**Hand-over note: railway workshops tender, robot arm**

I visited the national railway's purchasing office and two of its wagon workshops. They need a floor-standing, six-axis industrial robot arm to spot-weld side panels, lift heavy parts and tend machines. They can't find enough welders for the second shift. With our other customers, plan on 400 robots a year.

What the tender and the visit ask for:

- Payload 165 kg, with its centre up to 300 mm in front of the tool face and 200 mm off its axis.
- Wrist centre reaches 2,200 mm out from the base's vertical axis.
- The base swings through at least 320 degrees, and the wrist bends at least 110 degrees each way.
- Speeds of at least 90 degrees a second for the three main axes, 130 for the next two and 180 for the tool's own turn.
- Repeatability 0.3 mm.
- Mass at most 1,400 kg, because the hall cranes lift 1.5 t.
- Base, with its sockets, within 1,050 x 750 mm of floor.
- Tool face to ISO 9409-1-125-6-M10, because the workshops share tools.
- 24 V at 1 A, six signals and air at 6 bar, ready on the arm for the tool's lead.
- The 400 V control cabinet is given. Its leads end in three heavy-duty plugs of size 16 B and an 8 mm air tube.
- Sparks, dust and splashing: IP54, and IP67 at the wrist. None of the robot's own lines may lie where a weld gun can burn or tear them.
- Safety to ISO 10218-1. The load must stay up when the power fails.
- Bearings, seals and motors must be catalogue goods, and a motor must be changeable with the robot standing in its place.

We are a machine builder with our own machine shop. We can't finish gear teeth once they are hardened, and tooling that pays back only over many thousands of pieces is out.

## Design

**What the load asks of each axis**

1. **Wrist.** 165 kg weighs 1,619 N. The tool face stands 215 mm from the wrist centre, so the load's centre lies √(515² + 200²) = 552 mm from J5. That is 894 N m, and J4 carries the same once the wrist is rolled. J6 sees 1,619 x 0.2 = 324 N m.
2. **Elbow and shoulder.** The load lies up to 1.85 m from J3, which gives 3.0 kN m. The forearm's own weight brings this to about 4.1 (estimate). With the lower arm 76 degrees forward, J2 carries 1,619 x 2.89 = 4.7 kN m from the load, and the arm's own weight roughly doubles it. J2 is the hard axis.

**Reach without a second link**

3. **Layout.** J2 lies 150 mm forward of J1 and 520 mm up. The lower arm is 1,075 mm long. The forearm runs 190 mm above J3 and 1,280 mm out. Reach is 150 + 1,075 sin 76° + √(1,280² + 190²) = 2,487 mm.
4. **J3's motor rides on the elbow.** A parallel link could keep it at the shoulder, but that spares J2 only 30 kg x 9.81 x 1.04 m = 306 N m. It also adds a link with its joints and gets in the way behind the robot.

**Taking the weight off J2**

5. **Springs, not a counterweight or a larger drive.** J2's drive gives 4.9 kN m for life, about half of the 9.1 that full lean asks. To take the other 4.2 kN m at full lean, a counterweight at 0.5 m would need 4,200 / (9.81 x 0.5 x sin 76°) = 880 kg, which breaks the mass limit.
6. **The nest.** Three nested coil springs in a can pull on a pin 145 mm from J2. Their rates add up to 76 + 44 + 23 = 143 N/mm. From upright to full lean the pin moves 134 mm further from the can's pivot, so the pull rises from 20 to 39 kN. At full lean the lever is 145 mm, which gives 39 x 0.145 = 5.7 kN m. Over its whole travel J2 is left with at most about 4.6 kN m (estimate).
7. **The can's pivots.** The can rocks in two spherical roller bearings 22206, because its trunnions overhang from a horn and a side bracket that both give under load.

**A wrist with no motors and no cables**

8. **The wrist motors sit over J3.** Three 8.2 kg motors in the wrist would put 24.7 x 9.81 x 2.34 = 567 N m on J2, against about 250 from behind the elbow, and bring their cables to the weld gun. They stand behind the elbow housing instead and drive three concentric tubes, 54, 36 and 20 mm across, through the forearm.
9. **Inside the wrist.** The outer tube turns a hollow reducer for J4. The middle one drives J5 through an 18/36 bevel pair. The inner one reaches J6 through two mitre pairs and three spur gears. The price is that J4 also turns the J5 and J6 trains, and J5 the J6 train, and the controller must make up for it.
10. **The wrist's neck.** At J5's peak of 1,800 N m, a 68 mm neck with a 47 mm bore sees 1.8 kN m / 23.8 cm³ = 76 MPa. The blend into the barrel raises this, so it has a 25 mm radius. About 155 MPa is expected there, to be tested.

**Torque and speed, axis by axis**

11. Motors and cycloidal reducers are bought complete. The reducers' main bearings carry the joints, with a ball bearing 16013 on J5's near side. Gearing is taken as 80% efficient.

| Axis | Ratio | Motor gives, N m | Reducer rated, N m | Motor rpm at top speed |
|---|---|---|---|---|
| J1 | 91/25 x 50 = 182 | 30 x 182 x 0.8 = 4,370 | 3,100 | 3,337 |
| J2, J3 | 210 | 5,040 | 4,900 | 3,850 |
| J4 | 58/30 x 81 = 156.6 | 8 x 156.6 x 0.8 = 1,002 | 1,000 | 3,915 |
| J5 | 50/38 x 2 x 60 = 157.9 | 1,011 | 1,000 | 3,947 |
| J6 | 24/21 x 81 = 92.6 | 592 | 500 | 3,394 |

All motors may run at 4,000 rpm.

12. **Screw rings.** Eighteen M12 screws on a 184 mm circle join the lower arm to J2. At 60 kN each and friction 0.15 they hold 18 x 60 x 0.15 x 0.092 = 14.9 kN m, against a peak of 9.3.

**Stiff links from 400 sets a year**

13. **Cast links.** Welded boxes would need jigs, stress relief and the same machining, and they can't easily take the curved, hollow shapes. Sand patterns pay at 400 a year. Most walls have 1.2 degrees of draft, and the main machined faces 3 mm of stock. The turret, bracket and moving links are ductile iron. The base and the balancer's can and head are cast iron.
14. **Forearm.** The tube is 136 mm across with an 11 mm wall. The load bends it with 1,619 x 1.29 m = 2.1 kN m, which is 17 MPa over 125 cm³. Stiffness sets its size, not strength.

**Cables that survive the base's turn**

15. **Up the middle.** J1's gearing is hollow, and a steel pipe with a 70 mm acetal liner leads the lines through it. They are clipped under the pipe and again high on a stand, so half a turn is spread over about 660 mm, or 273 degrees a metre.
16. **Up the arm.** One conduit loops past J2, lies in a channel under a guard and arches round J3 to a block on the elbow. Motor lines run on from there, and the tool's socket and air union sit under the block.

**When something goes wrong**

17. Every motor has a spring-applied brake. J1 has a swinging pawl between two posts, which still leaves it a full turn. J2 meets polyurethane buffers, and J3 has a sleeved pin between two dogs.

**Making**

- Castings: sand-cast, milled, painted with fitting faces masked.
- Gear cover and conduit block: milled from aluminium.
- Shafts, pins, spacers and tool flange: turned, then milled or drilled where needed. Bearing seats are ground.
- Spur gears: hobbed and case-hardened. Bevel gears: milled and case-hardened. Grinding and lapping of the teeth go outside.
- Guard, panel, stand and plates: laser-cut. Clamps: laser-cut and bent.
- Springs: hot-coiled spring steel, ground, peened and preset.

**Assembly and service**

1. Fit the J1 reducer, centre gear, pipe and pawl to the turret. Lower it onto the base, which stands on trestles, and screw it down from below.
2. Add the cable stand, J2 reducer, lower arm and J2 motor.
3. Close the balancer under a press and pin it with the arm upright. Fit the J1 motor.
4. Add the elbow housing with the J3 reducer, then its motor, then the forearm with its shafts.
5. Slide the wrist on. Its three splined shafts enter one after the other. Fit the wrist motors and the fork.
6. Lay the harnesses, fit clamps, guard and panel, fill with grease and set the zeros.

Each motor comes off outward after four screws. The arm must be propped first, and for J2 also tied against the balancer's pull, because the brake leaves with the motor.

**Check against the brief**

- Payload and its offset: met on J6, 324 N m of 500, and J3, about 4.1 kN m of 4.9. Not yet shown on J4 and J5, 894 N m plus about 26 for fork and flange, of 1,000, nor on J2, about 4.6 kN m of 4.9. The gearing's efficiency has to be measured, and J2's moment worked out from weighed parts, before release. Reducer ratings are to be confirmed with the supplier.
- Reach: met, 2,487 mm for 2,200.
- Swing and bend: met, 360 degrees for 320, and 125 each way for 110.
- Speeds: met, 110, 150 and 220 degrees a second for 90, 130 and 180, at full load for the seconds of a move.
- Repeatability: to be tested.
- Mass: met, the pieces add up to about 1,210 kg (estimate) of 1,400. The 1,170 kg specified is too low and must be corrected after weighing.
- Floor space: met, 929 x 660 mm with sockets, within 1,050 x 750.
- Tool face: met for screws, dowel, 80 mm recess and the standard's 160 mm rim. A rim of 142 mm would hold the screws too, but tools could then centre only in the recess. The full rim has room at full bend: the nearest parts, the heads of the J4 reducer's screws, lie 200 cos 35° - 101.5 sin 35° = 106 mm from the tool's axis, 26 mm outside the rim.
- Tool supply and cabinet plugs: met, with eight 2 A pins for 24 V and six signals, 8 mm air unions for 10 bar, and three 16 B sockets.
- IP54 and IP67: to be tested. The cable pipe lets splashes into the base, so the encoder board there needs a sealed cover, which isn't in the model yet.
- Lines clear of the gun: none runs along the forearm or crosses the wrist. The conduit's open loops at J2 and J3 are to be tested with a gun in folded poses.
- ISO 10218-1 and holding the load: brakes are there, and stops on J1 to J3, to be tested. The brakes' holding torque is still to be specified; J2 asks about 4,600 / 210 = 22 N m.
- Catalogue parts: met for bearings and seals; the motors' sizes and ratings are to be confirmed with the supplier.
- Motor change: met, with the arm propped.

Weak spots that stay open:

- The motors give full torque above their rated speed, 2,000 rpm for the main ones and 2,500 for the wrist's, only for the seconds of a move. Their heating has to be worked out from the workshops' cycles, which we must ask for.
- J6's mitre gears are the wrist's weakest link and limit its peak to 850 N m. An endurance run has to prove them at that.
- J6's idler bearing may last only some 4,600 hours at constant full moment (estimate). It needs a stronger bearing or a fixed renewal interval.
- The J5 and J6 drive shafts run at up to about 0.7 of their whirling speeds (estimate), to be measured on the first robot.
- End stops are renewed after a hit at full speed.

design.py (build123d, millimetres) builds the pieces and their assembly, and ends with product, the parts list, where each made piece names the folder of its shop programs. Its other words: bodies: what moves as one, the first standing still; joins: how the copies of a body hold; joints: a tree, each at 0 in the pose drawn; stops: copies that meet at the end of a range; loops: pins that close a linkage; couples: gears, screws, belts and cables; followers: pushed along until they touch; springs: their two ends; order: each copy with the way it comes from, and how far; show: about six seconds of the product at work; stands: false if it is held, hung or bolted down; mounted: what a wall, door or bench holds; pushed: stays until it is moved on; yearly: how many are made in a year; spec: the ratings, loads, sizes and flows of such a product; drives: what moves each axis; tools: tool points with their payload; harnesses: wires and cables with their ends, holds and runs, cut to length. Part 1 of 5:

FILE: design.py
"""Six-axis floor robot, 165 kg class, with a spring balancer and a shaft-driven wrist."""
import functools
import math
from collections import namedtuple

from build123d import *


# ---- Skeleton. The robot faces -x; the conduit side is -y.
SHOULDER_X, SHOULDER_Z = -150, 520
ARM_LENGTH = 1075
ELBOW_RISE = 190
FOREARM_LENGTH = 1280
FLANGE_DROP = 215
FORWARD, BACKWARD = 76, 60  # the lower arm's travel from upright
LEAN = 48  # the lower arm leans back from upright; the forearm is level and the flange points down

# ---- Shop practice
DRAFT = 1.2
STOCK = 3  # on the machined faces of castings
LEAD = 0.5  # lead-in chamfers
EDGE_BREAK = 0.4  # on the panel, and on the open edges of the castings' machined faces
NARROW = 2.5  # grooves under this width hold circlips, and keep their edges sharp
PRESS = 0.03  # interference of press fits
SEAT = 0.011  # interference of tight bearing rings
PUSH = 0.02  # clearance of the motors' keyed shafts, h6 in H7: the pinions are pushed on by hand
SLIP = 0.04  # clearance of hubs, sockets and pilots
RUN = 0.08  # clearance of plain bearings
SHIM = 1  # mean thickness of the shim rings, which are picked in steps of 0.1 at assembly

# ---- Base
BASE_HALF_X, BASE_HALF_Y = 425, 330
FOOT_TOP, BLOCK_TOP, BASE_TOP = 28, 120, 222
BASE_STEPS = ((335, 145), (282, 168))  # radius, top
NECK_R = 228
BASE_WALL = 22
BASE_REAR, REAR_FRONT, REAR_TOP, REAR_SHOULDER = 470, 350, 190, 135
REAR_BOLTS, REAR_SEAT_TOP, LIFTING_SPAN = ((312, 248), (264, 296)), 52, (304, 596)
WELL_R, DECK_BOTTOM, DECK_TOP = 204, 88, 115
PANEL_W, PANEL_H, PANEL_Z, PANEL_T = 320, 160, 100, 6

# ---- Turret
TURRET_FOOT, TURRET_R = 225, 197
TABLE_BOTTOM, TABLE_TOP = 288, 308
CHEEK_R, CHEEK_NEAR, CHEEK_FAR, CHEEK_PARTING = 165, -150, 12, -56
HORN_NEAR, HORN_FAR = -78, -34
BRACKET_OUT, BRACKET_IN, BRACKET_FOOT, BRACKET_NOSE, BRACKET_HEEL = -495, -457, 310, -70, 222
BRACKET_BOSS_IN, TRUNNION_SPIGOT = -445, (50, 34)
J1_MOTOR_ANGLE, J1_MOTOR_TURN, J1_MOTOR_Z = 45, 15, 322  # its pinion runs between two screws of the J1 reducer's case, and its flange is turned clear of the buffer's lug
J2_MOTOR_Y, J2_SEAT_Y = -34, -120
MOTOR_BOSS_D, J2_BOSS_L, J3_BOSS_L = 28, 31, 29  # bosses behind the motors' seats keep the screws' holes out of the reducers' grease

# ---- Lower arm: z along it from J2, its front toward -x
HUB_R, HUB_IN, HUB_OUT, HUB_RECESS = 135, -203, -330, -308
ARM_FRONT, ARM_SIDE, ARM_PARTING = -138, -376, -255
ARM_WALL = 14
CHANNEL_X, CHANNEL_W, CHANNEL_FLOOR = -60, 66, -326
TROUGH_R, TROUGH_X, TROUGH_Z, TROUGH_L, TROUGH_SLOPE = 155, -12, 190, 445, 1  # in its back, to clear the can while the rear buffer gives
GUARD_W, GUARD_L, GUARD_Z, GUARD_T = 124, 250, 407, 3
ARM_LUG_X, ARM_LUG_W, ARM_LUGS = ARM_FRONT + 32, 44, ((-90, 250, 50, 66), (-200, 795, 62, 52))  # y and z of each lug's root, its length and height
CLAMP_Z = (245, 735)
CONDUIT_D = 44

# ---- Balancer: x along the can from its trunnions
TRUNNION_X, TRUNNION_Z, CAN_Y = 255, 555, -255
CRANK, CRANK_RISE = 145, 10  # from J2 to the pin of the rod's eye, across and along the lower arm
CAN_R, CAN_FRONT, CAN_SEAM, CAN_REAR = 150, -185, -110, 238
CAN_BORE_R, SPRING_SEAT, CAN_FLOOR = 120, -165, 226
PIVOT_D, PIVOT_BUSH_D, EYE_W = 40, 44, 40
TRUNNION_COLLAR, TRUNNION_RELIEF, TRUNNION_OUTLET = (37, 2), (54, 1.5), (6, 2)  # the can rocks in spherical roller bearings, which follow the bracket as it gives; spent grease leaves by a slot under each plate
ROD_D, ROD_LENGTH = 40, 467  # from the eye's centre to the piston
WIPER_RING_D, WIPER_RING_T, WIPER_RING_SPIGOT = 110, 4, 60
# The nest pulls with 20 kN at upright and 39 kN at full forward lean, where it takes 5.7 of the 9.1 kN m off J2.
Spring = namedtuple("Spring", "wire outside coils free hand")
SPRINGS = (Spring(25, 228, 6, 510, "right"), Spring(19, 170, 8.5, 515, "left"), Spring(14, 124, 12.5, 525, "right"))
SPRING_STEP = 4  # each spring has a step of its own on the piston and in the head

# ---- Elbow housing: from J3, the forearm toward -x
BOX_FRONT, BOX_REAR, BOX_NEAR, BOX_FAR = -208, -72, -120, 114
BOX_TOP = 315
CHIN_REAR, J3_MOTOR_ROOM = -92, 178  # the box steps back round the J3 motor's flange
ROOT_X, ROOT_R = -222, 135  # the forearm's flange
J3_MOTOR_Y, J3_BACK_Y, J3_SEAT_Y, J3_PLATE_R = -54, -70, -135, 180
CHIN, CHIN_PADS = Pos(-224, 0, -52) * Rot(0, 20, 0), ((-20, 46, 60, 26), (62, 46, 60, 26), (-92, 22, 70, 18))  # y, width, length, height

# ---- Forearm
FOREARM_END, TUBE_R, ROOT_T = -1047, 68, 14
BELL_R, BELL_FROM, BELL_TO = 103, 952, 1008
FOREARM_WALL = 11
PAD_FIRST, PAD_PITCH, PAD_TOP, PAD_COUNT = -527, 118, 77, 3

# ---- Wrist: from its centre
BARREL_R, BARREL_NEAR = 61, -41
WRIST_NECK_R, WRIST_CONE_R, WRIST_ROOT = 34, 70, 202
NECK_BLEND, NECK_FLAT = 25, WRIST_NECK_R + 0.5  # the neck runs into the barrel on a wide radius, against fatigue; flats let the fork and the J5 reducer pass
FORK_HALF, FORK_OUT, FORK_IN, FORK_FLOOR = 52, -61, -42, -100
COVER_T, COVER_DISC_T, COVER_LEDGE_T, COVER_BOTTOM = 3, 11, 7, -120.5
# The far cheek and the floor are as large as the smallest reducers that carry the load
BARREL_FAR, FORK_BOTTOM, FLOOR_HALF, FLOOR_CHAMFER = 28, -140, 85, 16
FORK_FAR = FLOOR_HALF
SIDE_PLATE_R, SIDE_PLATE_HALF, SIDE_PLATE_T, CAP_R, CAP_T, CAP_BOSS_T = 106, 80, 14, 93, 29, 37
CAP_RING_R, CAP_RING_W = 70, 10  # a rib on the cap, by which the mill's jaws hold it
CROSS_DROP = 90  # from J5 to the lower cross shaft
FLANGE_D, FLANGE_T = 160, 24

# ---- Gears
J1_MODULE, J1_PINION_TEETH, CENTRE_TEETH = 2.5, 25, 91
ELBOW_MODULE, ELBOW_TEETH = 2, {"J4": (30, 58), "J5": (38, 50), "J6": (21, 24)}  # pinion, wheel; the J5 and J6 shafts stay under 0.7 of their whirling speeds
WRIST_MODULE, WRIST_TEETH = 1.5, 30
BEVEL_MODULE, MITRE_TEETH, J5_PINION_TEETH, J5_WHEEL_TEETH = 2, 16, 18, 36
SPLINES = {"J4": 42, "J5": 25, "J6": 12}  # fine involute splines that slide in grease; their teeth have the gear hob's full depth
SPLINE_MODULE, SPLINE_SHIFT, SPLINE_PLAY, SPLINE_TIP_ROOM, HOB_RUN_OUT, CHIP_ROOM = 0.5, 0.3, 0.04, 0.2, 10, 4

# ---- End stops
OVERRUN, BACK_OVERRUN = 2.5, 0.5  # from the end of an axis's range to its stop; leaning back, the arm must be halted short of the can
STOP_PIN_D, STOP_PIN_IN, STOP_PIN_OUT, STOP_BOSS_L = 36, 50, 40, 58
J1_STOP_R, J1_STOP_ANGLE = 250, 110  # the pin on the base swings a pawl under the turret from post to post, which leaves J1 a full turn
PAWL_R, PAWL_Z, PAWL_L, PAWL_W, PAWL_T, PAWL_SWING = 320, 265, 90, 30, 20, 36.5
PAWL_PIVOT, PAWL_THREAD, PAWL_WASHER, PAWL_POST, PAWL_POST_AT = 12, (10, 16), (13, 24, 0.5), (25, 50), 64
J2_STOP_R, J2_STOP_Y, STRIKER_ANGLE, STRIKER_W = 194, -32, 28, 44  # a lug on the arm's foot runs between two buffers on the cheek
BUFFER_D, BUFFER_H, BUFFER_PLATE_T, BUFFER_STUD = 40, 20, 3, (10, 25)
J3_STOP_R, J3_STOP_ANGLE, STOP_SLEEVE_BORE, STOP_SLEEVE_D = 200, 3, 35, 48  # a sleeved pin in the arm runs between two dogs on the J3 reducer's flange
DOG_T, DOG_W, DOG_BAND, DOG_ANGLES, DOG_SCREWS = 20, 52, 30, (80, 180), (-10, 10, 30)

# ---- Places that follow from the sizes
J1_CENTRES = J1_MODULE * (J1_PINION_TEETH + CENTRE_TEETH) / 2
J1_MOTOR_AT = Rot(0, 0, J1_MOTOR_ANGLE) * Pos(J1_CENTRES, 0, J1_MOTOR_Z) * Rot(0, 0, J1_MOTOR_TURN)
WRIST_MOTOR_Y = 57
UPPER_MOTOR_Z = ELBOW_RISE + math.sqrt((ELBOW_MODULE * sum(ELBOW_TEETH["J4"]) / 2) ** 2 - WRIST_MOTOR_Y**2)
WRIST_MOTORS = {"J4": (-WRIST_MOTOR_Y, UPPER_MOTOR_Z), "J5": (WRIST_MOTOR_Y, UPPER_MOTOR_Z), "J6": (0, ELBOW_RISE - ELBOW_MODULE * sum(ELBOW_TEETH["J6"]) / 2)}
ARM = Pos(SHOULDER_X, 0, SHOULDER_Z) * Rot(0, LEAN, 0)
ELBOW = ARM * Pos(0, 0, ARM_LENGTH) * Rot(0, -LEAN, 0)
FOREARM = ELBOW * Pos(0, 0, ELBOW_RISE)
WRIST = FOREARM * Pos(-FOREARM_LENGTH, 0, 0)
EYE_TO_TRUNNION = Vector(TRUNNION_X, CAN_Y, TRUNNION_Z) - (ARM * Pos(CRANK, CAN_Y, CRANK_RISE)).position
CAN = Pos(TRUNNION_X, CAN_Y, TRUNNION_Z) * Rot(0, -math.degrees(math.atan2(EYE_TO_TRUNNION.Z, EYE_TO_TRUNNION.X)), 0)
EYE = CAN * Pos(-EYE_TO_TRUNNION.length, 0, 0)

WAYS = {"+X": ((0, 1, 0), (1, 0, 0)), "-X": ((0, 1, 0), (-1, 0, 0)), "+Y": ((1, 0, 0), (0, 1, 0)), "-Y": ((1, 0, 0), (0, -1, 0)), "+Z": ((1, 0, 0), (0, 0, 1)), "-Z": ((1, 0, 0), (0, 0, -1))}


def facing(way, x=0, y=0, z=0):
    """A place at (x, y, z) whose own z points the given way."""
    return Plane((x, y, z), *WAYS[way]).location


def pilot(d):
    return d - SLIP


def on_circle(circle, angles):
    return [(circle / 2 * math.cos(a), circle / 2 * math.sin(a)) for a in map(math.radians, angles)]


def ring(count, circle, start=0):
    return on_circle(circle, [start + 360 * k / count for k in range(count)])


def grid(wide, high):
    return [(wide / 2, high / 2), (-wide / 2, high / 2), (-wide / 2, -high / 2), (wide / 2, -high / 2)]


def both_sides(*corners):
    """A half outline and its mirror image about v = 0."""
    return [*corners, *((c[0], -c[1], *c[2:]) for c in reversed(corners))]


# ======================================================================== Bought units

# Servo motors: z = 0 on the flange, the shaft toward -z. Flange, frame and tail are (across, corner, where it ends), the rotor's core (diameter, from, to), the brake (diameter, length).
Motor = namedtuple("Motor", "flange frame tail cap pilot holes screw shaft shaft_l key centre_thread core brake")
MAIN_MOTOR = Motor((174, 12, 18), (174, 55, 165), (130, 38, 262), 24, 114.3, 200, (12, 35), 35, 65, (10, 8, 50), (12, 28), (100, 24, 150), (116, 70))
WRIST_MOTOR = Motor((110, 8, 12), (110, 30, 135), (110, 30, 175), 24, 95, 130, (8, 20), 19, 40, (6, 6, 28), (6, 16), (55, 18, 137), (80, 28))
MOTOR_PILOT_L, MOTOR_SHOULDER, SOCKET_H = 5, 8, 14
CAP_RIM, CAP_BOSS = 11, (84, 84, 26)

# Cycloidal reducers: z = 0 on the case's seat, the output toward +z. Pairs are (diameter, length), screws (size, count, circle), the dowel (size, x).
# J2 and J3 are the catalogue size 500, J4 and J5 the size 100; J6 is the 165 mm frame. J5 lies the other way round: its carrier stands on the wrist's barrel and its case turns the fork.
Reducer = namedtuple("Reducer", "flange pilot body output spigot case_screws output_screws dowel input input_z")
REDUCERS = {
    "J1": Reducer((390, 25), (320, 9), (335, 95), (290, 110), (180, 4), (12, 16, 364), (16, 12, 240), (16, 120), (140, 94), (-15, 60)),
    "J2": Reducer((2 * CHEEK_R + 4, J2_SEAT_Y - CHEEK_NEAR), (276, 52), (256, 76), (232, 83), (130, 5), (12, 18, 300), (12, 18, 184), (10, 92), (52, 35), (-78, 10)),
    "J3": Reducer((356, 25), (276, 50), (262, 65), (232, 68), (130, 5), (16, 18, 316), (12, 18, 184), (10, 92), (52, 35), (-73, 10)),
    "J4": Reducer((208, 25), (174, 49), (168, 29), (130, 31), (66, 4), (8, 12, 190), (12, 8, 104), (8, 46), (42, 28), (-89, 25)),
    "J5": Reducer((208, 24), (174, 23), (174, 49), (130, 57), (76, 3), (8, 16, 194), (12, 10, 100), (10, -48), (36, 25), (-60, -28)),
    "J6": Reducer((165, 20), (138, 10), (138, 49), (112, 51), (24, 6), (6, 16, 152), (8, 12, 64), (8, 19), (20, 12), (-24, 24)),
}
INPUT_SIDES = {axis: facing("-Z" if axis == "J5" else "+Z") for axis in REDUCERS}  # the way that the input goes in, along which input_z counts
SEATS = {  # each in the frame of the link that carries the case
    "J1": facing("-Z", z=TURRET_FOOT),
    "J2": facing("-Y", SHOULDER_X, J2_SEAT_Y, SHOULDER_Z),
    "J3": facing("-Y", y=J3_SEAT_Y),
    "J4": facing("-X", FOREARM_END),
    "J5": facing("-Y", y=FORK_FAR),
    "J6": facing("-Z", z=FORK_BOTTOM),
}
MOTOR_SEATS = {
    "J1": J1_MOTOR_AT,
    "J2": facing("+Y", SHOULDER_X, J2_MOTOR_Y, SHOULDER_Z) * Rot(0, 0, 90),
    "J3": facing("+Y", y=J3_MOTOR_Y) * Rot(0, 0, -90),
    **{axis: facing("+X", BOX_REAR, y, z) for axis, (y, z) in WRIST_MOTORS.items()},
}

BEARINGS = {"6820": (100, 125, 13), "16013": (65, 100, 11), "6010": (50, 80, 16), "6007": (35, 62, 14), "6005": (25, 47, 12), "6004": (20, 42, 12), "3203": (17, 40, 17.5), "6801": (12, 21, 5), "6000": (10, 26, 8), "22206": (30, 62, 20)}
TRUNNION_D, TRUNNION_BORE, TRUNNION_L = BEARINGS["22206"]
NOSE_CUP, NOSE_RACE = (15, 21, 12), (12, 15, 16)  # needle bearing HK1512 and its inner ring
PIPE_SEAL, TILT_SEAL, TRUNNION_SEAL, J4_SEAL, ROD_WIPER = (90, 110, 12), (65, 100, 10), (60, 80, 8), (50, 72, 8), (ROD_D, 52, 7)
# O-rings, bore and cord, squeezed by a quarter. The wrist's narrow faces, its cover and the screw plugs take flange sealant.
O_RINGS = {"Main motor": (120, 3), "Wrist motor": (100, 2), "Hub": (145, 3), "Forearm": (165, 3), "Pipe": (87, 2)}
GROOVE_DEPTH, GROOVE_WIDTH = 0.75, 1.35  # in cords
RAMP_ANGLE = 30  # the lead-in of a bore that an O-ring is pushed into; it opens wider than the ring
RAMP_RISE = math.tan(math.radians(RAMP_ANGLE))
SMALL_KEY, LARGE_KEY, BEVEL_KEY = (4, 4, 12), (6, 6, 20), (8, 7, 20)  # DIN 6885 A
Circlip = namedtuple("Circlip", "seat thick groove wide back lug")  # DIN 471 and 472: the groove's diameter and width, and the ring's width at its back and at its lugs
CIRCLIPS = {
    "Idler": Circlip(10, 1, 9.6, 1.1, 1.8, 3.3),
    "J6 shaft": Circlip(20, 1.2, 19, 1.3, 2.6, 4),
    "Neck": Circlip(25, 1.2, 23.9, 1.3, 3, 4.4),
    "J5 shaft": Circlip(35, 1.5, 33, 1.6, 3.9, 5.6),
    "Eye pin": Circlip(35, 1.5, 33, 1.6, 3.9, 5.6),
    "Cross shaft": Circlip(40, 1.75, 42.5, 1.85, 3.9, 5.8),
    "J5 wheel": Circlip(42, 1.75, 44.5, 1.85, 4.1, 5.9),
    "J4 wheel": Circlip(62, 2, 65, 2.15, 5.5, 7.3),
    "Forearm": Circlip(80, 2.5, 83.5, 2.65, 7, 8.5),
}
SHIMS = {"J5 pinion": (25, 35), "J5 wheel": (25, 35), "Cross shaft": (17, 24), "J6 wheel": (12, 18), "Sleeve": (37, 47)}  # DIN 988; they set the three bevel meshes and the neck's end play
PITCHES = {3: 0.5, 4: 0.7, 5: 0.8, 6: 1, 8: 1.25, 10: 1.5, 12: 1.75, 16: 2, 20: 2.5}
CLEARANCES = {3: 3.4, 4: 4.5, 5: 5.5, 6: 6.6, 8: 9, 10: 11, 12: 13.5, 16: 17.5}
HEADS = {3: (5.5, 2.5), 4: (7, 3), 5: (8.5, 4), 6: (10, 5), 8: (13, 6), 10: (16, 8), 12: (18, 10), 16: (24, 14)}  # ISO 4762: head, key

# ======================================================================== Places inside

CENTRE_GEAR_Z, CENTRE_RECESS = TURRET_FOOT - REDUCERS["J1"].input_z[0], 4
CENTRE_BEARING_Z = CENTRE_GEAR_Z + 22
J1_PINION_END = CENTRE_GEAR_Z - CENTRE_RECESS + 1
PIPE_SEAL_Z = CENTRE_BEARING_Z + BEARINGS["6820"][2] + 2
PIPE_Z, PIPE_FLANGE_T = DECK_TOP - REDUCERS["J1"].spigot[1], 8
GUIDE_L, GUIDE_D, GUIDE_BUSH_L, EYE_SHANK, PISTON_T, PISTON_HUB = 100, 50, 80, 68, 16, 14
PIN_SEAT, NEAR_EAR, FAR_EAR, PIN_GRIP = facing("-Y", CRANK, HUB_OUT + 6, CRANK_RISE), 48, 90, 117  # under the eye pin's head
ROD_THREAD, ROD_RELIEF, ROD_END = (24, 2), (21, 4), PISTON_HUB + PISTON_T
PLATE_T, PLATE_W = 10, 110  # the trunnion plates
GEAR_FACE = 16
GEAR_PLANES = {"J6": -106, "J5": -126, "J4": -166}  # the rear faces of the elbow's three pairs
ROOT_SPIGOT, ROOT_BEARING_X = (150, 8), ROOT_X + 2
WHEEL_RIM = 4  # over the bearing in a wheel, for its circlip
# Each drive shaft's front end is a splined socket: where its mouth lies behind the wrist centre, and how far the wrist's shaft reaches in.
# No two are alike, so that they enter one after the other, each shaft's nose lifting its socket to the middle.
SOCKETS, TAILS, NOSE = {"J4": 292, "J5": 324, "J6": 374}, {"J4": 30, "J5": 36, "J6": 18}, 1.5
SEAL_CARRIER, SEAL_CARRIER_D, SEAL_CARRIER_RIM, SEAL_CARRIER_L = facing("+X", FOREARM_END + 62), 130, 10, 40  # shuts the J4 reducer's grease room and steadies its shaft
SHAFT_REARS = {"J4": GEAR_PLANES["J4"] - WHEEL_RIM - 16, "J5": GEAR_PLANES["J5"] - WHEEL_RIM - 14, "J6": GEAR_PLANES["J6"] + 13}
SHAFT_LENGTHS = {axis: SHAFT_REARS[axis] + FOREARM_LENGTH - SOCKETS[axis] for axis in SOCKETS}
NECK_BEARINGS, NECK_MOUTH = (56, 160), 20  # the rear bearing steadies the tail of the J5 pinion shaft, which carries the front ends of the J5 and J6 drive shafts
MITRE_BACK, MITRE_PIN_X = 19, 23.5
NOSE_RACE_X, NOSE_CUP_X, LOCATING_X = 28, 30, 75  # needles carry the J6 mitre pinion; a matched pair of ball bearings behind them keeps its shaft straight and takes the thrust
LOCATING_PAIR = (LOCATING_X, LOCATING_X + BEARINGS["6801"][2])
SPIGOT_END, CROSS_BEARING, CROSS_END, GEAR_FLOOR, IDLER_Y = -20, 24, 58, -48, -50
CROSS_HUB = CROSS_BEARING + BEARINGS["3203"][2]
END_WASHERS = {MAIN_MOTOR: (41, 6), WRIST_MOTOR: (25, 4)}  # a screw in the motor's shaft, set with threadlocker, clamps each keyed pinion against its shoulder
BASE_POST, CLIP_SPREAD = (262, -50, 74), 20
TURRET_POST, MOTOR_POST, EYE_BOSS = (55, -202, 335), (-52, 120, 356), (SHOULDER_X, -28, SHOULDER_Z + CHEEK_R + 1)
SMALL_CLIP, LARGE_CLIP, CLIP_REACH = 16, 25, 24  # cable clips: the bundles, and from their axis to the screw
STAND, STAND_T, STAND_CLIPS = facing("+Y", y=-10), 6, ((36, 700), (68, 700), (188, 570))  # x and z of the small clip and of the two large ones
CLAMP_T, CLAMP_W, CLAMP_SCREWS, CLAMP_L, CLAMP_CORNER = 2, 50, 76, 96, 12
NOSE_CLAMP_Z, NOSE_CORNER = 375, 4
BLOCK_SEAT = (-136, BOX_NEAR - 4, 250)  # of the conduit's block on the elbow
BLOCK_W, BLOCK_L, BLOCK_H, BLOCK_ROOF = 54, 92, 46, 4
GLAND_THREAD, OUTLET_THREAD = (40, 1.5, 10), (16, 1.5, 7)
TOOL_SOCKET, AIR_OUTLET = (facing("-Y", u, -BLOCK_L / 2, 20) for u in (-12, 9))
PANEL = facing("+X", BASE_REAR, 0, PANEL_Z)
PANEL_SOCKETS, SOCKET_HOLES, INSERT_L, AIR_INLET, BATTERY_U, BATTERY_LEADS = (-110, -55, 0), grid(32, 103), 17, (37, 36), 88, -28  # heavy-duty housings of size 16 B
BOARD_W, BOARD_H, BOARD_T, BOARD_HOLES = 76, 96, 1.6, grid(66, 86)
STANDOFF_M, STANDOFF_L, STANDOFF_AF, STANDOFF_THREAD_L, STANDOFF_UNDERCUT = 3, 10, 5.5, 6, 0.75
EARTH_SPOT, LUG_T, LOCK_WASHER = (38, -40), 0.8, (6.4, 11, 0.7)  # the serrated washer lies under the lug, and bites the bare metal
PANEL_EARTH = PANEL * facing("-Z", *EARTH_SPOT)
BASE_EARTH, ARM_EARTH = facing("+X", BASE_REAR - 45, PANEL_SOCKETS[1], 138), facing("-Y", CHANNEL_X - 44, ARM_SIDE + 18, 372)
EARTHS = {"Panel earth": Pos(), "Base earth": Pos(), "Arm earth": ARM}
BOARD = PANEL * facing("-Z", BATTERY_U, 0, -STANDOFF_L)

CLAMPS = [Pos(*TURRET_POST), facing("-Y", CHANNEL_X, CHANNEL_FLOOR + 1, CLAMP_Z[0]), facing("-Y", CHANNEL_X, ARM_SIDE, CLAMP_Z[1])]  # on the turret, then on the arm
CLIPS = [facing("-Z", *BASE_POST) * Rot(0, 0, angle) * Pos(CLIP_SPREAD, 0, 0) for angle in (90, -90)] + [Pos(*MOTOR_POST) * Pos(10, 0, 0) * Rot(0, 0, 180)]  # the large one, then the small ones
ELBOW_CLIP = Pos(30, -142, 179) * Rot(0, 0, 90)
HIGH_CLIPS = [STAND * Pos(x, -z, STAND_T) * Rot(0, 0, turn) for (x, z), turn in zip(STAND_CLIPS, (180, 0, 180))]
NOSE_CLAMP = facing("-Y", BRACKET_NOSE, BRACKET_OUT + 1, NOSE_CLAMP_Z)
GUARD = facing("-Y", CHANNEL_X, ARM_SIDE, GUARD_Z)
PADS = [facing("-Y", y=-CAN_R), facing("+Y", y=CAN_R)]
# Each reducer has a grease inlet on one side and an outlet on the other; so has the elbow's gear room. A hose leads J1's outlet to the base's wall.
J1_PLUGS = [Pos(x, y, TABLE_TOP - 2) for x, y in ((0, 143), (66, -126))]  # inlet and vent
J1_OUTLET_Y, BASE_PLUG = 78, facing("+Y", 0, BASE_HALF_Y, 45)
J2_PLUG, J3_PLUG, CAN_PLUG = MOTOR_SEATS["J2"] * Pos(-103, 0, -1), facing("+Y", 112, J3_BACK_Y - 1), facing("+X", CAN_REAR + 4)
HUB_PLUGS = [facing("-Y", -74, HUB_RECESS, z) for z in (0, ARM_LENGTH)]
ELBOW_PLUGS = [facing("+Y", -142, BOX_FAR - 2, z) for z in (UPPER_MOTOR_Z - 8, ELBOW_RISE - 20)]
FOREARM_PLUG = Pos(-BELL_FROM, 0, -TUBE_R) * Rot(0, 180 - math.degrees(math.atan2(BELL_R - TUBE_R, BELL_TO - BELL_FROM)), 0) * Pos(31, 0, 0)  # J4 in
WRIST_PLUGS = [facing("-Z", WRIST_ROOT - 12, 0, -WRIST_CONE_R), facing("-Z", 0, -11, -BARREL_R)]  # J4 out, J5 out
CAP_PLUG, CHEEK_PLUG = Pos(0, 0, CAP_BOSS_T), facing("+X", FORK_HALF, -52, -70)  # J5 in, J6 in
CARRIER_OUTLETS = {axis: Pos(0, -y, REDUCERS[axis].output[1] + REDUCERS[axis].spigot[1]) for axis, y in (("J1", J1_OUTLET_Y), ("J6", 0))}
NIPPLES = {"Eye pin": Pos(0, 0, 12), "Inner trunnion": Pos(0, 0, 8), "Outer trunnion": facing("+X", TRUNNION_SEAL[0] / 2, 0, -46)}
HUB_SEATS, PIPE_GROOVE_Z = [facing("+Y", 0, HUB_IN, z) for z in (0, ARM_LENGTH)], 12
J1_STOP = Rot(0, 0, J1_STOP_ANGLE) * Pos(J1_STOP_R, 0, BASE_TOP)
PAWL = Rot(0, 0, J1_STOP_ANGLE) * facing("-Z", -PAWL_R, 0, PAWL_Z)
PAWL_PAD = PAWL * Pos(40, 0, 0)
PAWL_POSTS = both_sides(tuple(Vector(PAWL_POST_AT, (PAWL_W + PAWL_POST[0]) / 2).rotate(Axis.Z, PAWL_SWING))[:2])
STRIKER = Rot(0, -STRIKER_ANGLE, 0)
STRIKER_ENDS = {side: Pos(SHOULDER_X, J2_STOP_Y, SHOULDER_Z) * Rot(0, side * lean, 0) * STRIKER for side, lean in ((-1, FORWARD + OVERRUN), (1, BACKWARD + BACK_OVERRUN))}
BUFFER_SEAT = STRIKER_W / 2 + BUFFER_H
BUFFERS = [end * Pos(side * BUFFER_SEAT, 0, J2_STOP_R) * Rot(0, -90 * side, 0) for side, end in STRIKER_ENDS.items()]
J3_STOP = Pos(0, 0, ARM_LENGTH) * Rot(0, J3_STOP_ANGLE, 0) * facing("+Y", 0, HUB_IN, -J3_STOP_R)
DOGS = [SEATS["J3"] * Pos(0, 0, REDUCERS["J3"].flange[1] + k * DOG_T) * Rot(0, 0, angle) * Rot(180 * k, 0, 0) for k, angle in enumerate(DOG_ANGLES)]
J3_CIRCLE, UNDER_DOGS = REDUCERS["J3"].case_screws[2], [angle + side * step for angle, side in zip(DOG_ANGLES, (1, -1)) for step in DOG_SCREWS]
# The face that each reducer's carrier lies on, in its piece's frame
OUTPUT_SEATS = {"J1": Pos(0, 0, DECK_TOP), "J2": HUB_SEATS[0], "J3": HUB_SEATS[1], "J4": facing("+X", WRIST_ROOT), "J5": facing("+Y", y=BARREL_FAR), "J6": facing("-Z")}

# ======================================================================== Screws: the place lies on the face that is tapped, and grip is what they pass through first

# Those of the joints and the balancer are class 12.9 and, like the set screws and the rod's two threads, go in with threadlocker.
# At friction 0.15 each ring in the wrist holds 1.6 times its drive's peak or more.
Screws = namedtuple("Screws", "size length grip place spots")


def spots_of(screws):
    size, count, circle = screws
    return ring(count, circle, 180 / count)


def case_screws(axis, length):
    unit = REDUCERS[axis]
    return Screws(unit.case_screws[0], length, unit.flange[1], SEATS[axis], spots_of(unit.case_screws))


def output_screws(axis, length, grip, place):
    return Screws(REDUCERS[axis].output_screws[0], length, grip, place, spots_of(REDUCERS[axis].output_screws))


def motor_of(axis):
    return WRIST_MOTOR if axis in WRIST_MOTORS else MAIN_MOTOR


SCREWS = {
    "J1 case": case_screws("J1", 45),
    "J2 case": Screws(12, 140, -J2_SEAT_Y, facing("+Y", SHOULDER_X, J2_SEAT_Y, SHOULDER_Z), ring(*REDUCERS["J2"].case_screws[1:])),  # through the cheek, from the motor's side
    "J3 case": case_screws("J3", 50)._replace(spots=[spot for spot in spots_of(REDUCERS["J3"].case_screws) if spot not in on_circle(J3_CIRCLE, UNDER_DOGS)]),
    "J3 dog": Screws(16, 70, REDUCERS["J3"].flange[1] + DOG_T, SEATS["J3"], on_circle(J3_CIRCLE, UNDER_DOGS)),
    "J4 case": case_screws("J4", 40),
    "J5 case": Screws(8, 25, SIDE_PLATE_T - 1, facing("+Y", y=FORK_FAR), spots_of(REDUCERS["J5"].case_screws)),
    "J6 case": case_screws("J6", 30),
    "J1 output": output_screws("J1", 50, DECK_TOP - DECK_BOTTOM, facing("-Z", z=DECK_TOP)),
    "J2 output": output_screws("J2", 120, HUB_IN - HUB_RECESS, facing("-Y", y=HUB_IN)),
    "J3 output": output_screws("J3", 120, HUB_IN - HUB_RECESS, facing("-Y", 0, HUB_IN, ARM_LENGTH)),
    "J4 output": output_screws("J4", 80, 62, OUTPUT_SEATS["J4"]),
    "J5 output": Screws(12, 80, 62, OUTPUT_SEATS["J5"], [(u, v) for u, v in ring(*REDUCERS["J5"].output_screws[1:]) if abs(v) > 1]),  # the pinion and the dowel take two of the places
    "J6 output": output_screws("J6", 20, 8, facing("-Z", z=FLANGE_T - FLANGE_DROP)),
    **{f"{axis} motor": Screws(*motor_of(axis).screw, motor_of(axis).flange[2], seat, ring(4, motor_of(axis).holes, 45)) for axis, seat in MOTOR_SEATS.items()},
    "Centre gear": Screws(6, 20, 9, Pos(0, 0, CENTRE_GEAR_Z), ring(6, 122)),
    "Pipe": Screws(6, 20, PIPE_FLANGE_T, facing("-Z", z=PIPE_Z), ring(4, 112)),
    "Panel": Screws(6, 16, PANEL_T, PANEL, [*grid(PANEL_W - 24, PANEL_H - 24), *ring(2, PANEL_H - 24, 90)]),
    "Socket": Screws(4, 10, 5, PANEL * Pos(0, 0, PANEL_T), [(u + du, v) for u in PANEL_SOCKETS for du, v in SOCKET_HOLES]),
    "Battery": Screws(4, 10, 5, PANEL * Pos(0, 0, PANEL_T), [(BATTERY_U, 50), (BATTERY_U, -50)]),
    "Panel earth": Screws(6, 8, LUG_T + LOCK_WASHER[2], PANEL_EARTH, [(0, 0)]),
    "Base earth": Screws(6, 12, LUG_T + LOCK_WASHER[2], BASE_EARTH, [(u, 0) for u in (-54, -27, 27, 54)]),  # one for each wire: lower arm, socket 1, socket 2, panel
    "Arm earth": Screws(6, 12, LUG_T + LOCK_WASHER[2], ARM_EARTH, [(0, 0)]),
    "Board": Screws(3, 6, BOARD_T, BOARD, BOARD_HOLES),
    "Base clip": Screws(6, 12, 2, facing("-Z", *BASE_POST), ring(2, 2 * (CLIP_SPREAD + CLIP_REACH), 90)),
    "Turret clip": Screws(6, 12, 2, CLIPS[2], [(CLIP_REACH, 0)]),
    "Stand": Screws(8, 20, STAND_T, STAND, [(38, -578), (38, -618), (76, -578)]),
    "Stand clip": Screws(6, 8, 2, STAND * Pos(0, 0, STAND_T), [(x + side * CLIP_REACH, -z) for (x, z), side in zip(STAND_CLIPS, (-1, 1, -1))]),
    "Elbow clip": Screws(6, 12, 2, ELBOW_CLIP, [(CLIP_REACH, 0)]),
    "Turret clamp": Screws(8, 16, CLAMP_T, CLAMPS[0], ring(2, CLAMP_SCREWS)),
    "Lower clamp": Screws(8, 16, CLAMP_T, CLAMPS[1], ring(2, CLAMP_SCREWS)),
    "Upper clamp": Screws(8, 16, CLAMP_T, CLAMPS[2], ring(2, CLAMP_SCREWS)),
    "Nose clamp": Screws(6, 12, CLAMP_T, NOSE_CLAMP, [(16, 17), (16, -17)]),
    "Guard": Screws(8, 16, GUARD_T, GUARD, grid(GUARD_W - 24, GUARD_L - 28)),
    "Bracket": Screws(16, 50, 20, facing("-Z", 76, (BRACKET_IN + BRACKET_OUT) / 2, BRACKET_FOOT), [(x, 0) for x in (-120, -40, 40, 120)]),
    "Outer trunnion": Screws(10, 25, 8, facing("-Y", TRUNNION_X, BRACKET_BOSS_IN - TRUNNION_SPIGOT[1], TRUNNION_Z), [(0, 0)]),
    "Inner trunnion": Screws(8, 20, 8, facing("+Y", TRUNNION_X, HORN_FAR, TRUNNION_Z), ring(4, 80, 45)),
    "Outer plate": Screws(10, 25, PLATE_T, PADS[0], grid(80, 80)),
    "Inner plate": Screws(10, 25, PLATE_T, PADS[1], grid(80, 80)),
    "Head": Screws(12, 70, 50, facing("-X", CAN_SEAM), ring(4, 268, 45)),
    "Forearm": Screws(10, 30, ROOT_T, facing("-X", ROOT_X, 0, ELBOW_RISE), ring(12, 244, 15)),
    "Block": Screws(5, 16, 6, facing("-Y", *BLOCK_SEAT), grid(66, 86)),
    "Side plate": Screws(12, 30, SIDE_PLATE_T - 1, facing("+Y", y=FORK_FAR), [(u, 116) for u in (-22, 22, -64, 64)]),
    "Cover": Screws(3, 10, COVER_T, facing("-Y", y=FORK_OUT), [*ring(4, 2 * BARREL_R - 10, 45), (-44, -112), (44, -112)]),
}
BRACKET_DOWELS, HEAD_DOWELS, PLATE_DOWELS, ROOT_DOWEL = ring(2, 160), ring(2, 268), [(-43, 118), (43, 118)], (122, 0)
# Beside a pilot or a round dowel, the pin that clocks is a diamond pin. Its lands stand across the line between the two, whose distance may then be 0.14 off.
DIAMOND_LAND, DIAMOND_FLANK = 1 / 7, 30  # the lands' width in diameters; the flats' angle to the line through the lands
DIAMOND_PINS = {  # diameter, and the lengths of shank and head
    **{f"{axis} output dowel": (unit.dowel[0],) * 3 for axis, unit in REDUCERS.items()},
    "Forearm dowel": (10, 10, 14),
    "Head diamond pin": (12, 22, 14),
    "Bracket diamond pin": (12, 18, 14),
    "Side plate diamond pin": (10, 12, 10),
}

# ======================================================================== Machined features: each lies between floor and top along its place's z

Cut = namedtuple("Cut", "name kind place spots size floor top extra ramp", defaults=(0, 0))
CENTRE = [(0, 0)]


def faced(name, place, size, high=STOCK + 3, spots=CENTRE, keep=0):
    """A flat seat at the place: round (with a boss of diameter keep left standing), or (wide, long, corner radius)."""
    return Cut(name, "pocket" if isinstance(size, tuple) else "seat", place, spots, size, 0, high, keep)


def spigoted(name, place, size, d, high):
    """A flat seat round a spigot with a lead-in."""
    return Cut(name, "spigot", place, CENTRE, size, 0, high, d)


def bored(name, place, d, depth, spots=CENTRE):
    """An H7 bore with a lead-in: from the boring head up to 100."""
    return Cut(name, "bore", place, spots, d, -depth, 0)


def cord_of(unit):
    return 3 if unit.pilot[0] > 200 else 1.5


def reducer_pilot(axis, place=None, depth=0):
    """The bore that centres a reducer's case, with the ramp for its O-ring."""
    unit = REDUCERS[axis]
    return bored(f"{axis} reducer pilot", place or SEATS[axis], unit.pilot[0], depth or unit.pilot[1] + 2)._replace(ramp=0.8 * cord_of(unit))


def drilled(name, place, d, depth, spots=CENTRE, kind="drill"):
    return Cut(name, kind, place, spots, d, -depth, 0)


def tapped(name, place, d, depth, spots=CENTRE, pitch=0):
    return Cut(name, "tap", place, spots, d, -depth, 0, pitch or PITCHES[d])


def threads_for(name, place=None):
    s = SCREWS[name]
    return tapped(f"{name} screws", place or s.place, s.size, s.length - s.grip + 2 * PITCHES[s.size], s.spots)


def holes_for(name, place=None):
    s = SCREWS[name]
    return Cut(f"{name} screws", "drill", place or s.place, s.spots, CLEARANCES[s.size], -1, s.grip)


def heads_for(name, high, place=None):
    s = SCREWS[name]
    return faced(f"{name} screw heads", (place or s.place) * Pos(0, 0, s.grip), HEADS[s.size][0] + (1 if s.size < 8 else 2), high, s.spots)


def plugged(name, place, way, thread=10):
    """The seat and thread of a screw plug DIN 908 M10 x 1, and the way on to its room."""
    return [faced(f"{name}'s seat", place, 20, 3), tapped(name, place, 10, thread, pitch=1), *[drilled(f"{name}'s way", place, 9, way)] * (way > thread + 2)]


def ported(name, place, way, thread=10):
    """The thread M10 x 1 of a taper plug, a grease nipple or a hose fitting, whose core hole goes on as the way."""
    return Cut(name, "port", place, CENTRE, 10, -way, 0, thread)


def dowel_hole(axis, place=None, more=0):
    d, x = REDUCERS[axis].dowel
    return drilled(f"{axis} output dowel", place or OUTPUT_SEATS[axis], d, d + more, [(x, 0)], "ream")


def circlip_groove(name, place, spots=CENTRE):
    return Cut("circlip groove DIN 472", "groove", place, spots, CIRCLIPS[name].groove, 0, CIRCLIPS[name].wide)


def o_ring_groove(name, place):
    bore, cord = O_RINGS[name]
    return faced("O-ring groove", place * Pos(0, 0, -GROOVE_DEPTH * cord), bore + 2 * GROOVE_WIDTH * cord, GROOVE_DEPTH * cord, keep=bore)


def keyseat(key, d, z):
    """DIN 6885 seat on the +x side of a shaft along z."""
    wide, high, long = key
    return faced("keyseat", facing("+X", d / 2 - key_depth(key), 0, z), (wide, long, wide / 2), high)


def key_depth(key):
    return {4: 2.5, 5: 3, 6: 3.5, 8: 4, 10: 5}[key[0]]


def keyway_top(key, d):
    return d / 2 - key_depth(key) + key[1] + 0.3


def key_at(key, d, z):
    return facing("+X", d / 2 - key_depth(key), 0, z) * Rot(0, 0, 90)


def cuts_of_base():
    unit, top = REDUCERS["J1"], Pos(0, 0, DECK_TOP)
    front, rear = both_sides((-392, 245), (-340, 297)), both_sides(*REAR_BOLTS)
    pads, lifting = Pos(0, 0, BASE_STEPS[0][1] + 1), grid(*LIFTING_SPAN)
    return [
        faced("underside", facing("-Z", 25), (940, 700, 40), 8),
        faced("drain notch", facing("-Z", BASE_REAR - 10, 0, 5), (60, 30, 10), 5),
        heads_for("J1 output", 8),
        holes_for("J1 output"),
        faced("clip post", SCREWS["Base clip"].place, (60, 140, 10)),
        threads_for("Base clip"),
        faced("reducer seat", top, unit.output[0] + 10, 9),
        bored("reducer pilot", top, unit.spigot[0], 34),
        dowel_hole("J1"),
        drilled("drains of the well", Pos(0, 0, DECK_TOP + 7), 14, 38, ring(6, 350, 30)[1:-1]),
        faced("front bolt seats", Pos(0, 0, FOOT_TOP - 1), 44, 2, front),
        drilled("front floor bolts M20", Pos(0, 0, FOOT_TOP - 1), 24, FOOT_TOP, front),
        faced("rear bolt seats", Pos(0, 0, REAR_SEAT_TOP - 1), 44, 2, rear),
        drilled("rear floor bolts M20", facing("-Z"), 24, REAR_SEAT_TOP, rear),
        tapped("equipment holes", Pos(0, 0, BLOCK_TOP), 12, 16, both_sides((-392, 132), (-245, 290))),
        faced("lifting seats", pads, 42, 2, lifting),
        tapped("four eye bolts DIN 580 M20 or fork pockets", pads, 20, 34, lifting),
        tapped("J1 limit dogs", Pos(0, 0, BASE_STEPS[1][1]), 12, 20, on_circle(532, (55, 145, 190, 235, 280))),
        faced("stop pin's boss", J1_STOP, 100),
        bored("J1 stop pin", J1_STOP, STOP_PIN_D, STOP_PIN_IN),
        faced("panel seat", PANEL, (PANEL_W + 40, PANEL_H + 80, 10), 10),
        threads_for("Panel"),
        faced("earth bar", BASE_EARTH * Pos(0, -4, 0), (160, 36, 10)),
        threads_for("Base earth"),
        ported("J1 grease outlet", BASE_PLUG, BASE_WALL + 7, BASE_WALL + 4),
    ]

def cuts_of_turret():
    j2, horn = REDUCERS["J2"], SCREWS["Inner trunnion"].place
    bearing, seal = BEARINGS["6820"], facing("-Z", z=PIPE_SEAL_Z - 2)
    return [
        faced("J1 reducer seat", SEATS["J1"], 2 * TURRET_R + 10),
        reducer_pilot("J1"),
        faced("bearing boss", facing("-Z", z=CENTRE_BEARING_Z), 170, 4),
        bored("centre gear bearing", facing("-Z", z=CENTRE_BEARING_Z), bearing[1] - SEAT, bearing[2]),
        bored("pipe seal", seal, PIPE_SEAL[1], PIPE_SEAL[2] + 2),
        faced("way of the pipe", facing("-Z", z=TABLE_TOP + 2), 96, 24),
        threads_for("J1 case"),
        faced("pawl's seat", PAWL_PAD, (136, 164, 20)),
        tapped("pawl's pivot", PAWL, PAWL_THREAD[0], PAWL_THREAD[1] + 3),
        bored("pawl's posts", PAWL, PAWL_POST[0], PAWL_POST[1] - PAWL_T, PAWL_POSTS),
        heads_for("Bracket", 4),
        holes_for("Bracket"),
        drilled("bracket dowels", SCREWS["Bracket"].place * Pos(0, 0, BRACKET_FOOT - TABLE_BOTTOM), 12, 26, BRACKET_DOWELS, "ream"),
        faced("bracket seat", Pos(76, BRACKET_OUT + 20, BRACKET_FOOT), (330, 64, 10)),
        faced("J1 motor seat", J1_MOTOR_AT, (184, 184, 20)),
        bored("J1 motor pilot", J1_MOTOR_AT, MAIN_MOTOR.pilot, MOTOR_PILOT_L + 2),
        faced("way of the J1 pinion", J1_MOTOR_AT * Pos(0, 0, J1_PINION_END - 2 - J1_MOTOR_Z), 72, 80),
        threads_for("J1 motor"),
        o_ring_groove("Main motor", J1_MOTOR_AT),
        *[cut for place in J1_PLUGS for cut in plugged("J1 grease plug", place, 28)],
        faced("clamp post", Pos(*TURRET_POST), (120, 60, 10)),
        threads_for("Turret clamp"),
        faced("clip post", Pos(*MOTOR_POST), (70, 40, 10)),
        threads_for("Turret clip"),
        tapped("eye bolt DIN 580 M16, for the turret alone", Pos(*EYE_BOSS), 16, 30),
        faced("table's edge", facing("-Y", 76, BRACKET_OUT + 2, TABLE_BOTTOM + 10), (340, 60, 10)),
        faced("J2 reducer seat", SEATS["J2"], j2.flange[0] + 6),
        reducer_pilot("J2"),
        drilled("J2 case screws", SEATS["J2"], CLEARANCES[12], SCREWS["J2 case"].grip + 1, SCREWS["J2 case"].spots),
        heads_for("J2 case", 8),
        faced("J2 motor seat", MOTOR_SEATS["J2"], 234),
        bored("J2 motor pilot", MOTOR_SEATS["J2"], MAIN_MOTOR.pilot, 30),
        threads_for("J2 motor"),
        o_ring_groove("Main motor", MOTOR_SEATS["J2"]),
        *plugged("J2 grease plug", J2_PLUG, 30),
        faced("trunnion seat", horn, 110),
        bored("inner trunnion", horn, TRUNNION_SEAL[0], HORN_FAR - HORN_NEAR + STOCK + 1),
        threads_for("Inner trunnion"),
        faced("cable stand's seat", STAND * Pos(58, -598, 0), (76, 84, 10)),
        threads_for("Stand"),
        *[tapped("J2 buffer", place, BUFFER_STUD[0], BUFFER_STUD[1] + 3) for place in BUFFERS],
        *[tapped("equipment hole", facing("-X", x, y, 330), 12, 12) for x, y in ((-261, 30), (-254, -76))],
    ]


def cuts_of_bracket():
    inside = facing("+Y", TRUNNION_X, BRACKET_BOSS_IN, TRUNNION_Z)
    return [
        faced("foot", SCREWS["Bracket"].place, (330, 70, 10)),
        threads_for("Bracket"),
        drilled("dowels", SCREWS["Bracket"].place, 12, 22, BRACKET_DOWELS, "ream"),
        faced("trunnion seat", inside, 90),
        bored("outer trunnion", inside, TRUNNION_SPIGOT[0], TRUNNION_SPIGOT[1] + 0.5),
        heads_for("Outer trunnion", 20),
        holes_for("Outer trunnion"),
        faced("dish in the boss", facing("-Y", TRUNNION_X, BRACKET_OUT - 2, TRUNNION_Z), 52, 4),
        faced("clamp seat", NOSE_CLAMP, (64, 66, 6), 3),
        threads_for("Nose clamp"),
        faced("label pocket", facing("-Y", 175, BRACKET_OUT + 4, 331), (52, 22, 5), 5),
        *[faced("equipment pocket", facing("-Y", x, BRACKET_OUT + 3, z), (20, high, 5), 4) for x, z, high in ((-10, 386, 52), (100, 422, 24), (204, 386, 52))],
    ]


def cuts_of_arm():
    side, front = facing("-Y", y=HUB_OUT + 1), facing("-X", 5 - HUB_R)
    bosses, by_hubs = [(-200, -735), (-330, -735), (-330, -324), (-110, -200)], [(-108, 146), (-12, 146), (-112, 948), (35, 948)]
    cuts = []
    for axis, seat in zip(("J2", "J3"), HUB_SEATS):
        cuts += [faced(f"{axis} output seat", seat, 2 * HUB_R + 4, STOCK + 1), bored(f"{axis} output pilot", seat, REDUCERS[axis].spigot[0], 7), o_ring_groove("Hub", seat), dowel_hole(axis)]
    for axis, z, plug in zip(("J2", "J3"), (0, ARM_LENGTH), HUB_PLUGS):
        cuts += [
            faced(f"{axis} screw ring", facing("-Y", 0, HUB_RECESS, z), 222, 26, keep=132),
            holes_for(f"{axis} output"),
            tapped(f"{axis} grease plug", plug, 10, 10, pitch=1),
            drilled(f"{axis} grease way", plug, 9, 36),
        ]
    return cuts + [
        faced("stop pin's seat", J3_STOP, STOP_SLEEVE_D + 4, 14),
        bored("J3 stop pin", J3_STOP, STOP_PIN_D, STOP_PIN_IN),
        faced("side", facing("-Y", CHANNEL_X + 8, ARM_SIDE, 542), (200, 640, 40), 4),
        threads_for("Guard"),
        threads_for("Upper clamp"),
        faced("lower clamp's pocket", CLAMPS[1], (CLAMP_L + 8, CLAMP_W + 18, 10), 56),
        threads_for("Lower clamp"),
        faced("earth pocket", ARM_EARTH * Pos(6, -14, 0), (36, 56, 10), 19),
        threads_for("Arm earth"),
        tapped("equipment holes", facing("-Y", CHANNEL_X, ARM_SIDE, 785), 12, 14, ring(2, 108)),
        faced("equipment seats by the hubs", side, 20, 12, by_hubs),
        tapped("equipment holes by the hubs", side, 10, 10, by_hubs),
        faced("notch in the hub's rim", facing("-Y", 11 - HUB_R, HUB_OUT + 14, -15), (50, 30, 10), 15),
        faced("pin seat", PIN_SEAT, 58),
        bored("balancer pin", PIN_SEAT, PIVOT_D, NEAR_EAR + 4),
        bored("balancer pin's end", PIN_SEAT, CIRCLIPS["Eye pin"].seat, PIN_GRIP + 3),
        faced("circlip's seat", PIN_SEAT * facing("-Z", z=-PIN_GRIP), 52, 5),
        faced("clevis", facing("+X", CRANK - 41, CAN_Y), (EYE_W + 2, 250, 10), 90),
        faced("equipment seats", front, 30, 7, bosses),
        tapped("equipment holes in front", front, 10, 16, bosses),
    ]


def cuts_of_elbow():
    root, lugs = SCREWS["Forearm"].place, facing("+Y", -142, BOX_FAR + 30, BOX_TOP - 24)
    return [
        faced("J3 reducer seat", SEATS["J3"] * Pos(0, 5, 0), (400, 400, 40)),
        faced("bosses of the J3 motor's screws", MOTOR_SEATS["J3"] * facing("-Z", z=-J3_BOSS_L), MOTOR_BOSS_D + 8, spots=SCREWS["J3 motor"].spots),
        reducer_pilot("J3"),
        threads_for("J3 case"),
        threads_for("J3 dog"),
        bored("J3 motor pilot", facing("-Y", y=-81), MAIN_MOTOR.pilot, 32),
        faced("conduit block's seat", SCREWS["Block"].place, (100, 112, 10)),
        threads_for("Block"),
        faced("dimple", facing("-Y", -172, BOX_NEAR + 3, 168), 24, 4),
        faced("J3 motor seat", MOTOR_SEATS["J3"], (J3_MOTOR_ROOM, J3_MOTOR_ROOM, 16), BOX_FAR - J3_MOTOR_Y + 1),
        threads_for("J3 motor"),
        o_ring_groove("Main motor", MOTOR_SEATS["J3"]),
        *plugged("J3 grease plug", J3_PLUG, 13, 13),
        *[cut for place, way in zip(ELBOW_PLUGS, (20, 48)) for cut in plugged("gear grease plug", place, way)],
        faced("equipment lugs", lugs, (150, 50, 10)),
        tapped("equipment holes", lugs, 10, 18, ring(2, 92)),
        faced("clip seat", ELBOW_CLIP * Pos(16, 0, 0), (48, 26, 6)),
        threads_for("Elbow clip"),
        faced("forearm seat", root, 2 * ROOT_R + 10),
        bored("forearm pilot", root, ROOT_SPIGOT[0], ROOT_SPIGOT[1] + 2),
        drilled("forearm dowel", root, 10, 10, [ROOT_DOWEL], "ream"),
        threads_for("Forearm"),
        o_ring_groove("Forearm", root),
        faced("wrist motors' seat", facing("+X", BOX_REAR, 36, 154), (192, 132, 16), 6),
        faced("upper motors' seat", facing("+X", BOX_REAR, 0, 260), (270, 128, 10), 6),
        *[cut for axis in WRIST_MOTORS for cut in (bored(f"{axis} motor pilot", MOTOR_SEATS[axis], WRIST_MOTOR.pilot, MOTOR_PILOT_L + 2), threads_for(f"{axis} motor"))],
        *[o_ring_groove("Wrist motor", MOTOR_SEATS[axis]) for axis in WRIST_MOTORS],
    ]


def cuts_of_forearm():
    bearing, root, hub = BEARINGS["6010"], facing("+X", ROOT_X), facing("+X", ROOT_BEARING_X)
    end, pilot_bore = root * Pos(0, 0, ROOT_SPIGOT[1]), reducer_pilot("J4")
    return [
        faced("spigot's end", end, 170),
        spigoted("root flange", root, 2 * ROOT_R + 10, pilot(ROOT_SPIGOT[0]), ROOT_SPIGOT[1]),
        bored("shaft bearing", end, bearing[1], end.position.X - ROOT_BEARING_X + bearing[2]),
        faced("bearing relief", hub * Pos(0, 0, -bearing[2] - 1), 72, 1),
        circlip_groove("Forearm", hub),
        drilled("forearm screws", root, CLEARANCES[10], ROOT_T + 1, SCREWS["Forearm"].spots),
        drilled("forearm dowel", root, 10, ROOT_T + 2, [ROOT_DOWEL], "ream"),
        Cut("seat of the screws' heads", "groove", root, CENTRE, 2 * ROOT_R + 2, -ROOT_T - 5, -ROOT_T, 222),
        faced("J4 reducer seat", SEATS["J4"], 2 * BELL_R + 10),
        pilot_bore,
        bored("seal carrier", SEATS["J4"] * Pos(0, 0, pilot_bore.floor), SEAL_CARRIER_D, SEAL_CARRIER.position.X + SEAL_CARRIER_RIM - FOREARM_END + pilot_bore.floor),
        threads_for("J4 case"),
        ported("J4 grease inlet", FOREARM_PLUG, 28),
    ]


def cuts_of_wrist():
    root, far, near = OUTPUT_SEATS["J4"], OUTPUT_SEATS["J5"], facing("-Y", y=BARREL_NEAR)
    return [
        faced("J5 reducer seat", far, REDUCERS["J5"].output[0] + 4, 8),
        bored("J5 reducer pilot", far, REDUCERS["J5"].spigot[0], BARREL_FAR + 3),
        threads_for("J5 output"),
        dowel_hole("J5"),
        faced("near end", near, 2 * BARREL_R + 10),
        bored("tilt bearing and seal", near, TILT_SEAL[1] - SEAT, SPIGOT_END - BARREL_NEAR),
        faced("J4 output seat", root, 2 * WRIST_CONE_R + 10),
        bored("J4 output pilot", root, REDUCERS["J4"].spigot[0], NECK_MOUTH),
        bored("pinion bearings", root * Pos(0, 0, -NECK_MOUTH), BEARINGS["6005"][1], WRIST_ROOT - NECK_MOUTH - NECK_BEARINGS[0]),
        drilled("way of the pinion", facing("+X", NECK_BEARINGS[0]), 41, 26),
        threads_for("J4 output"),
        dowel_hole("J4"),
        *[ported("grease outlet", place, way) for place, way in zip(WRIST_PLUGS, (40, 19))],
    ]
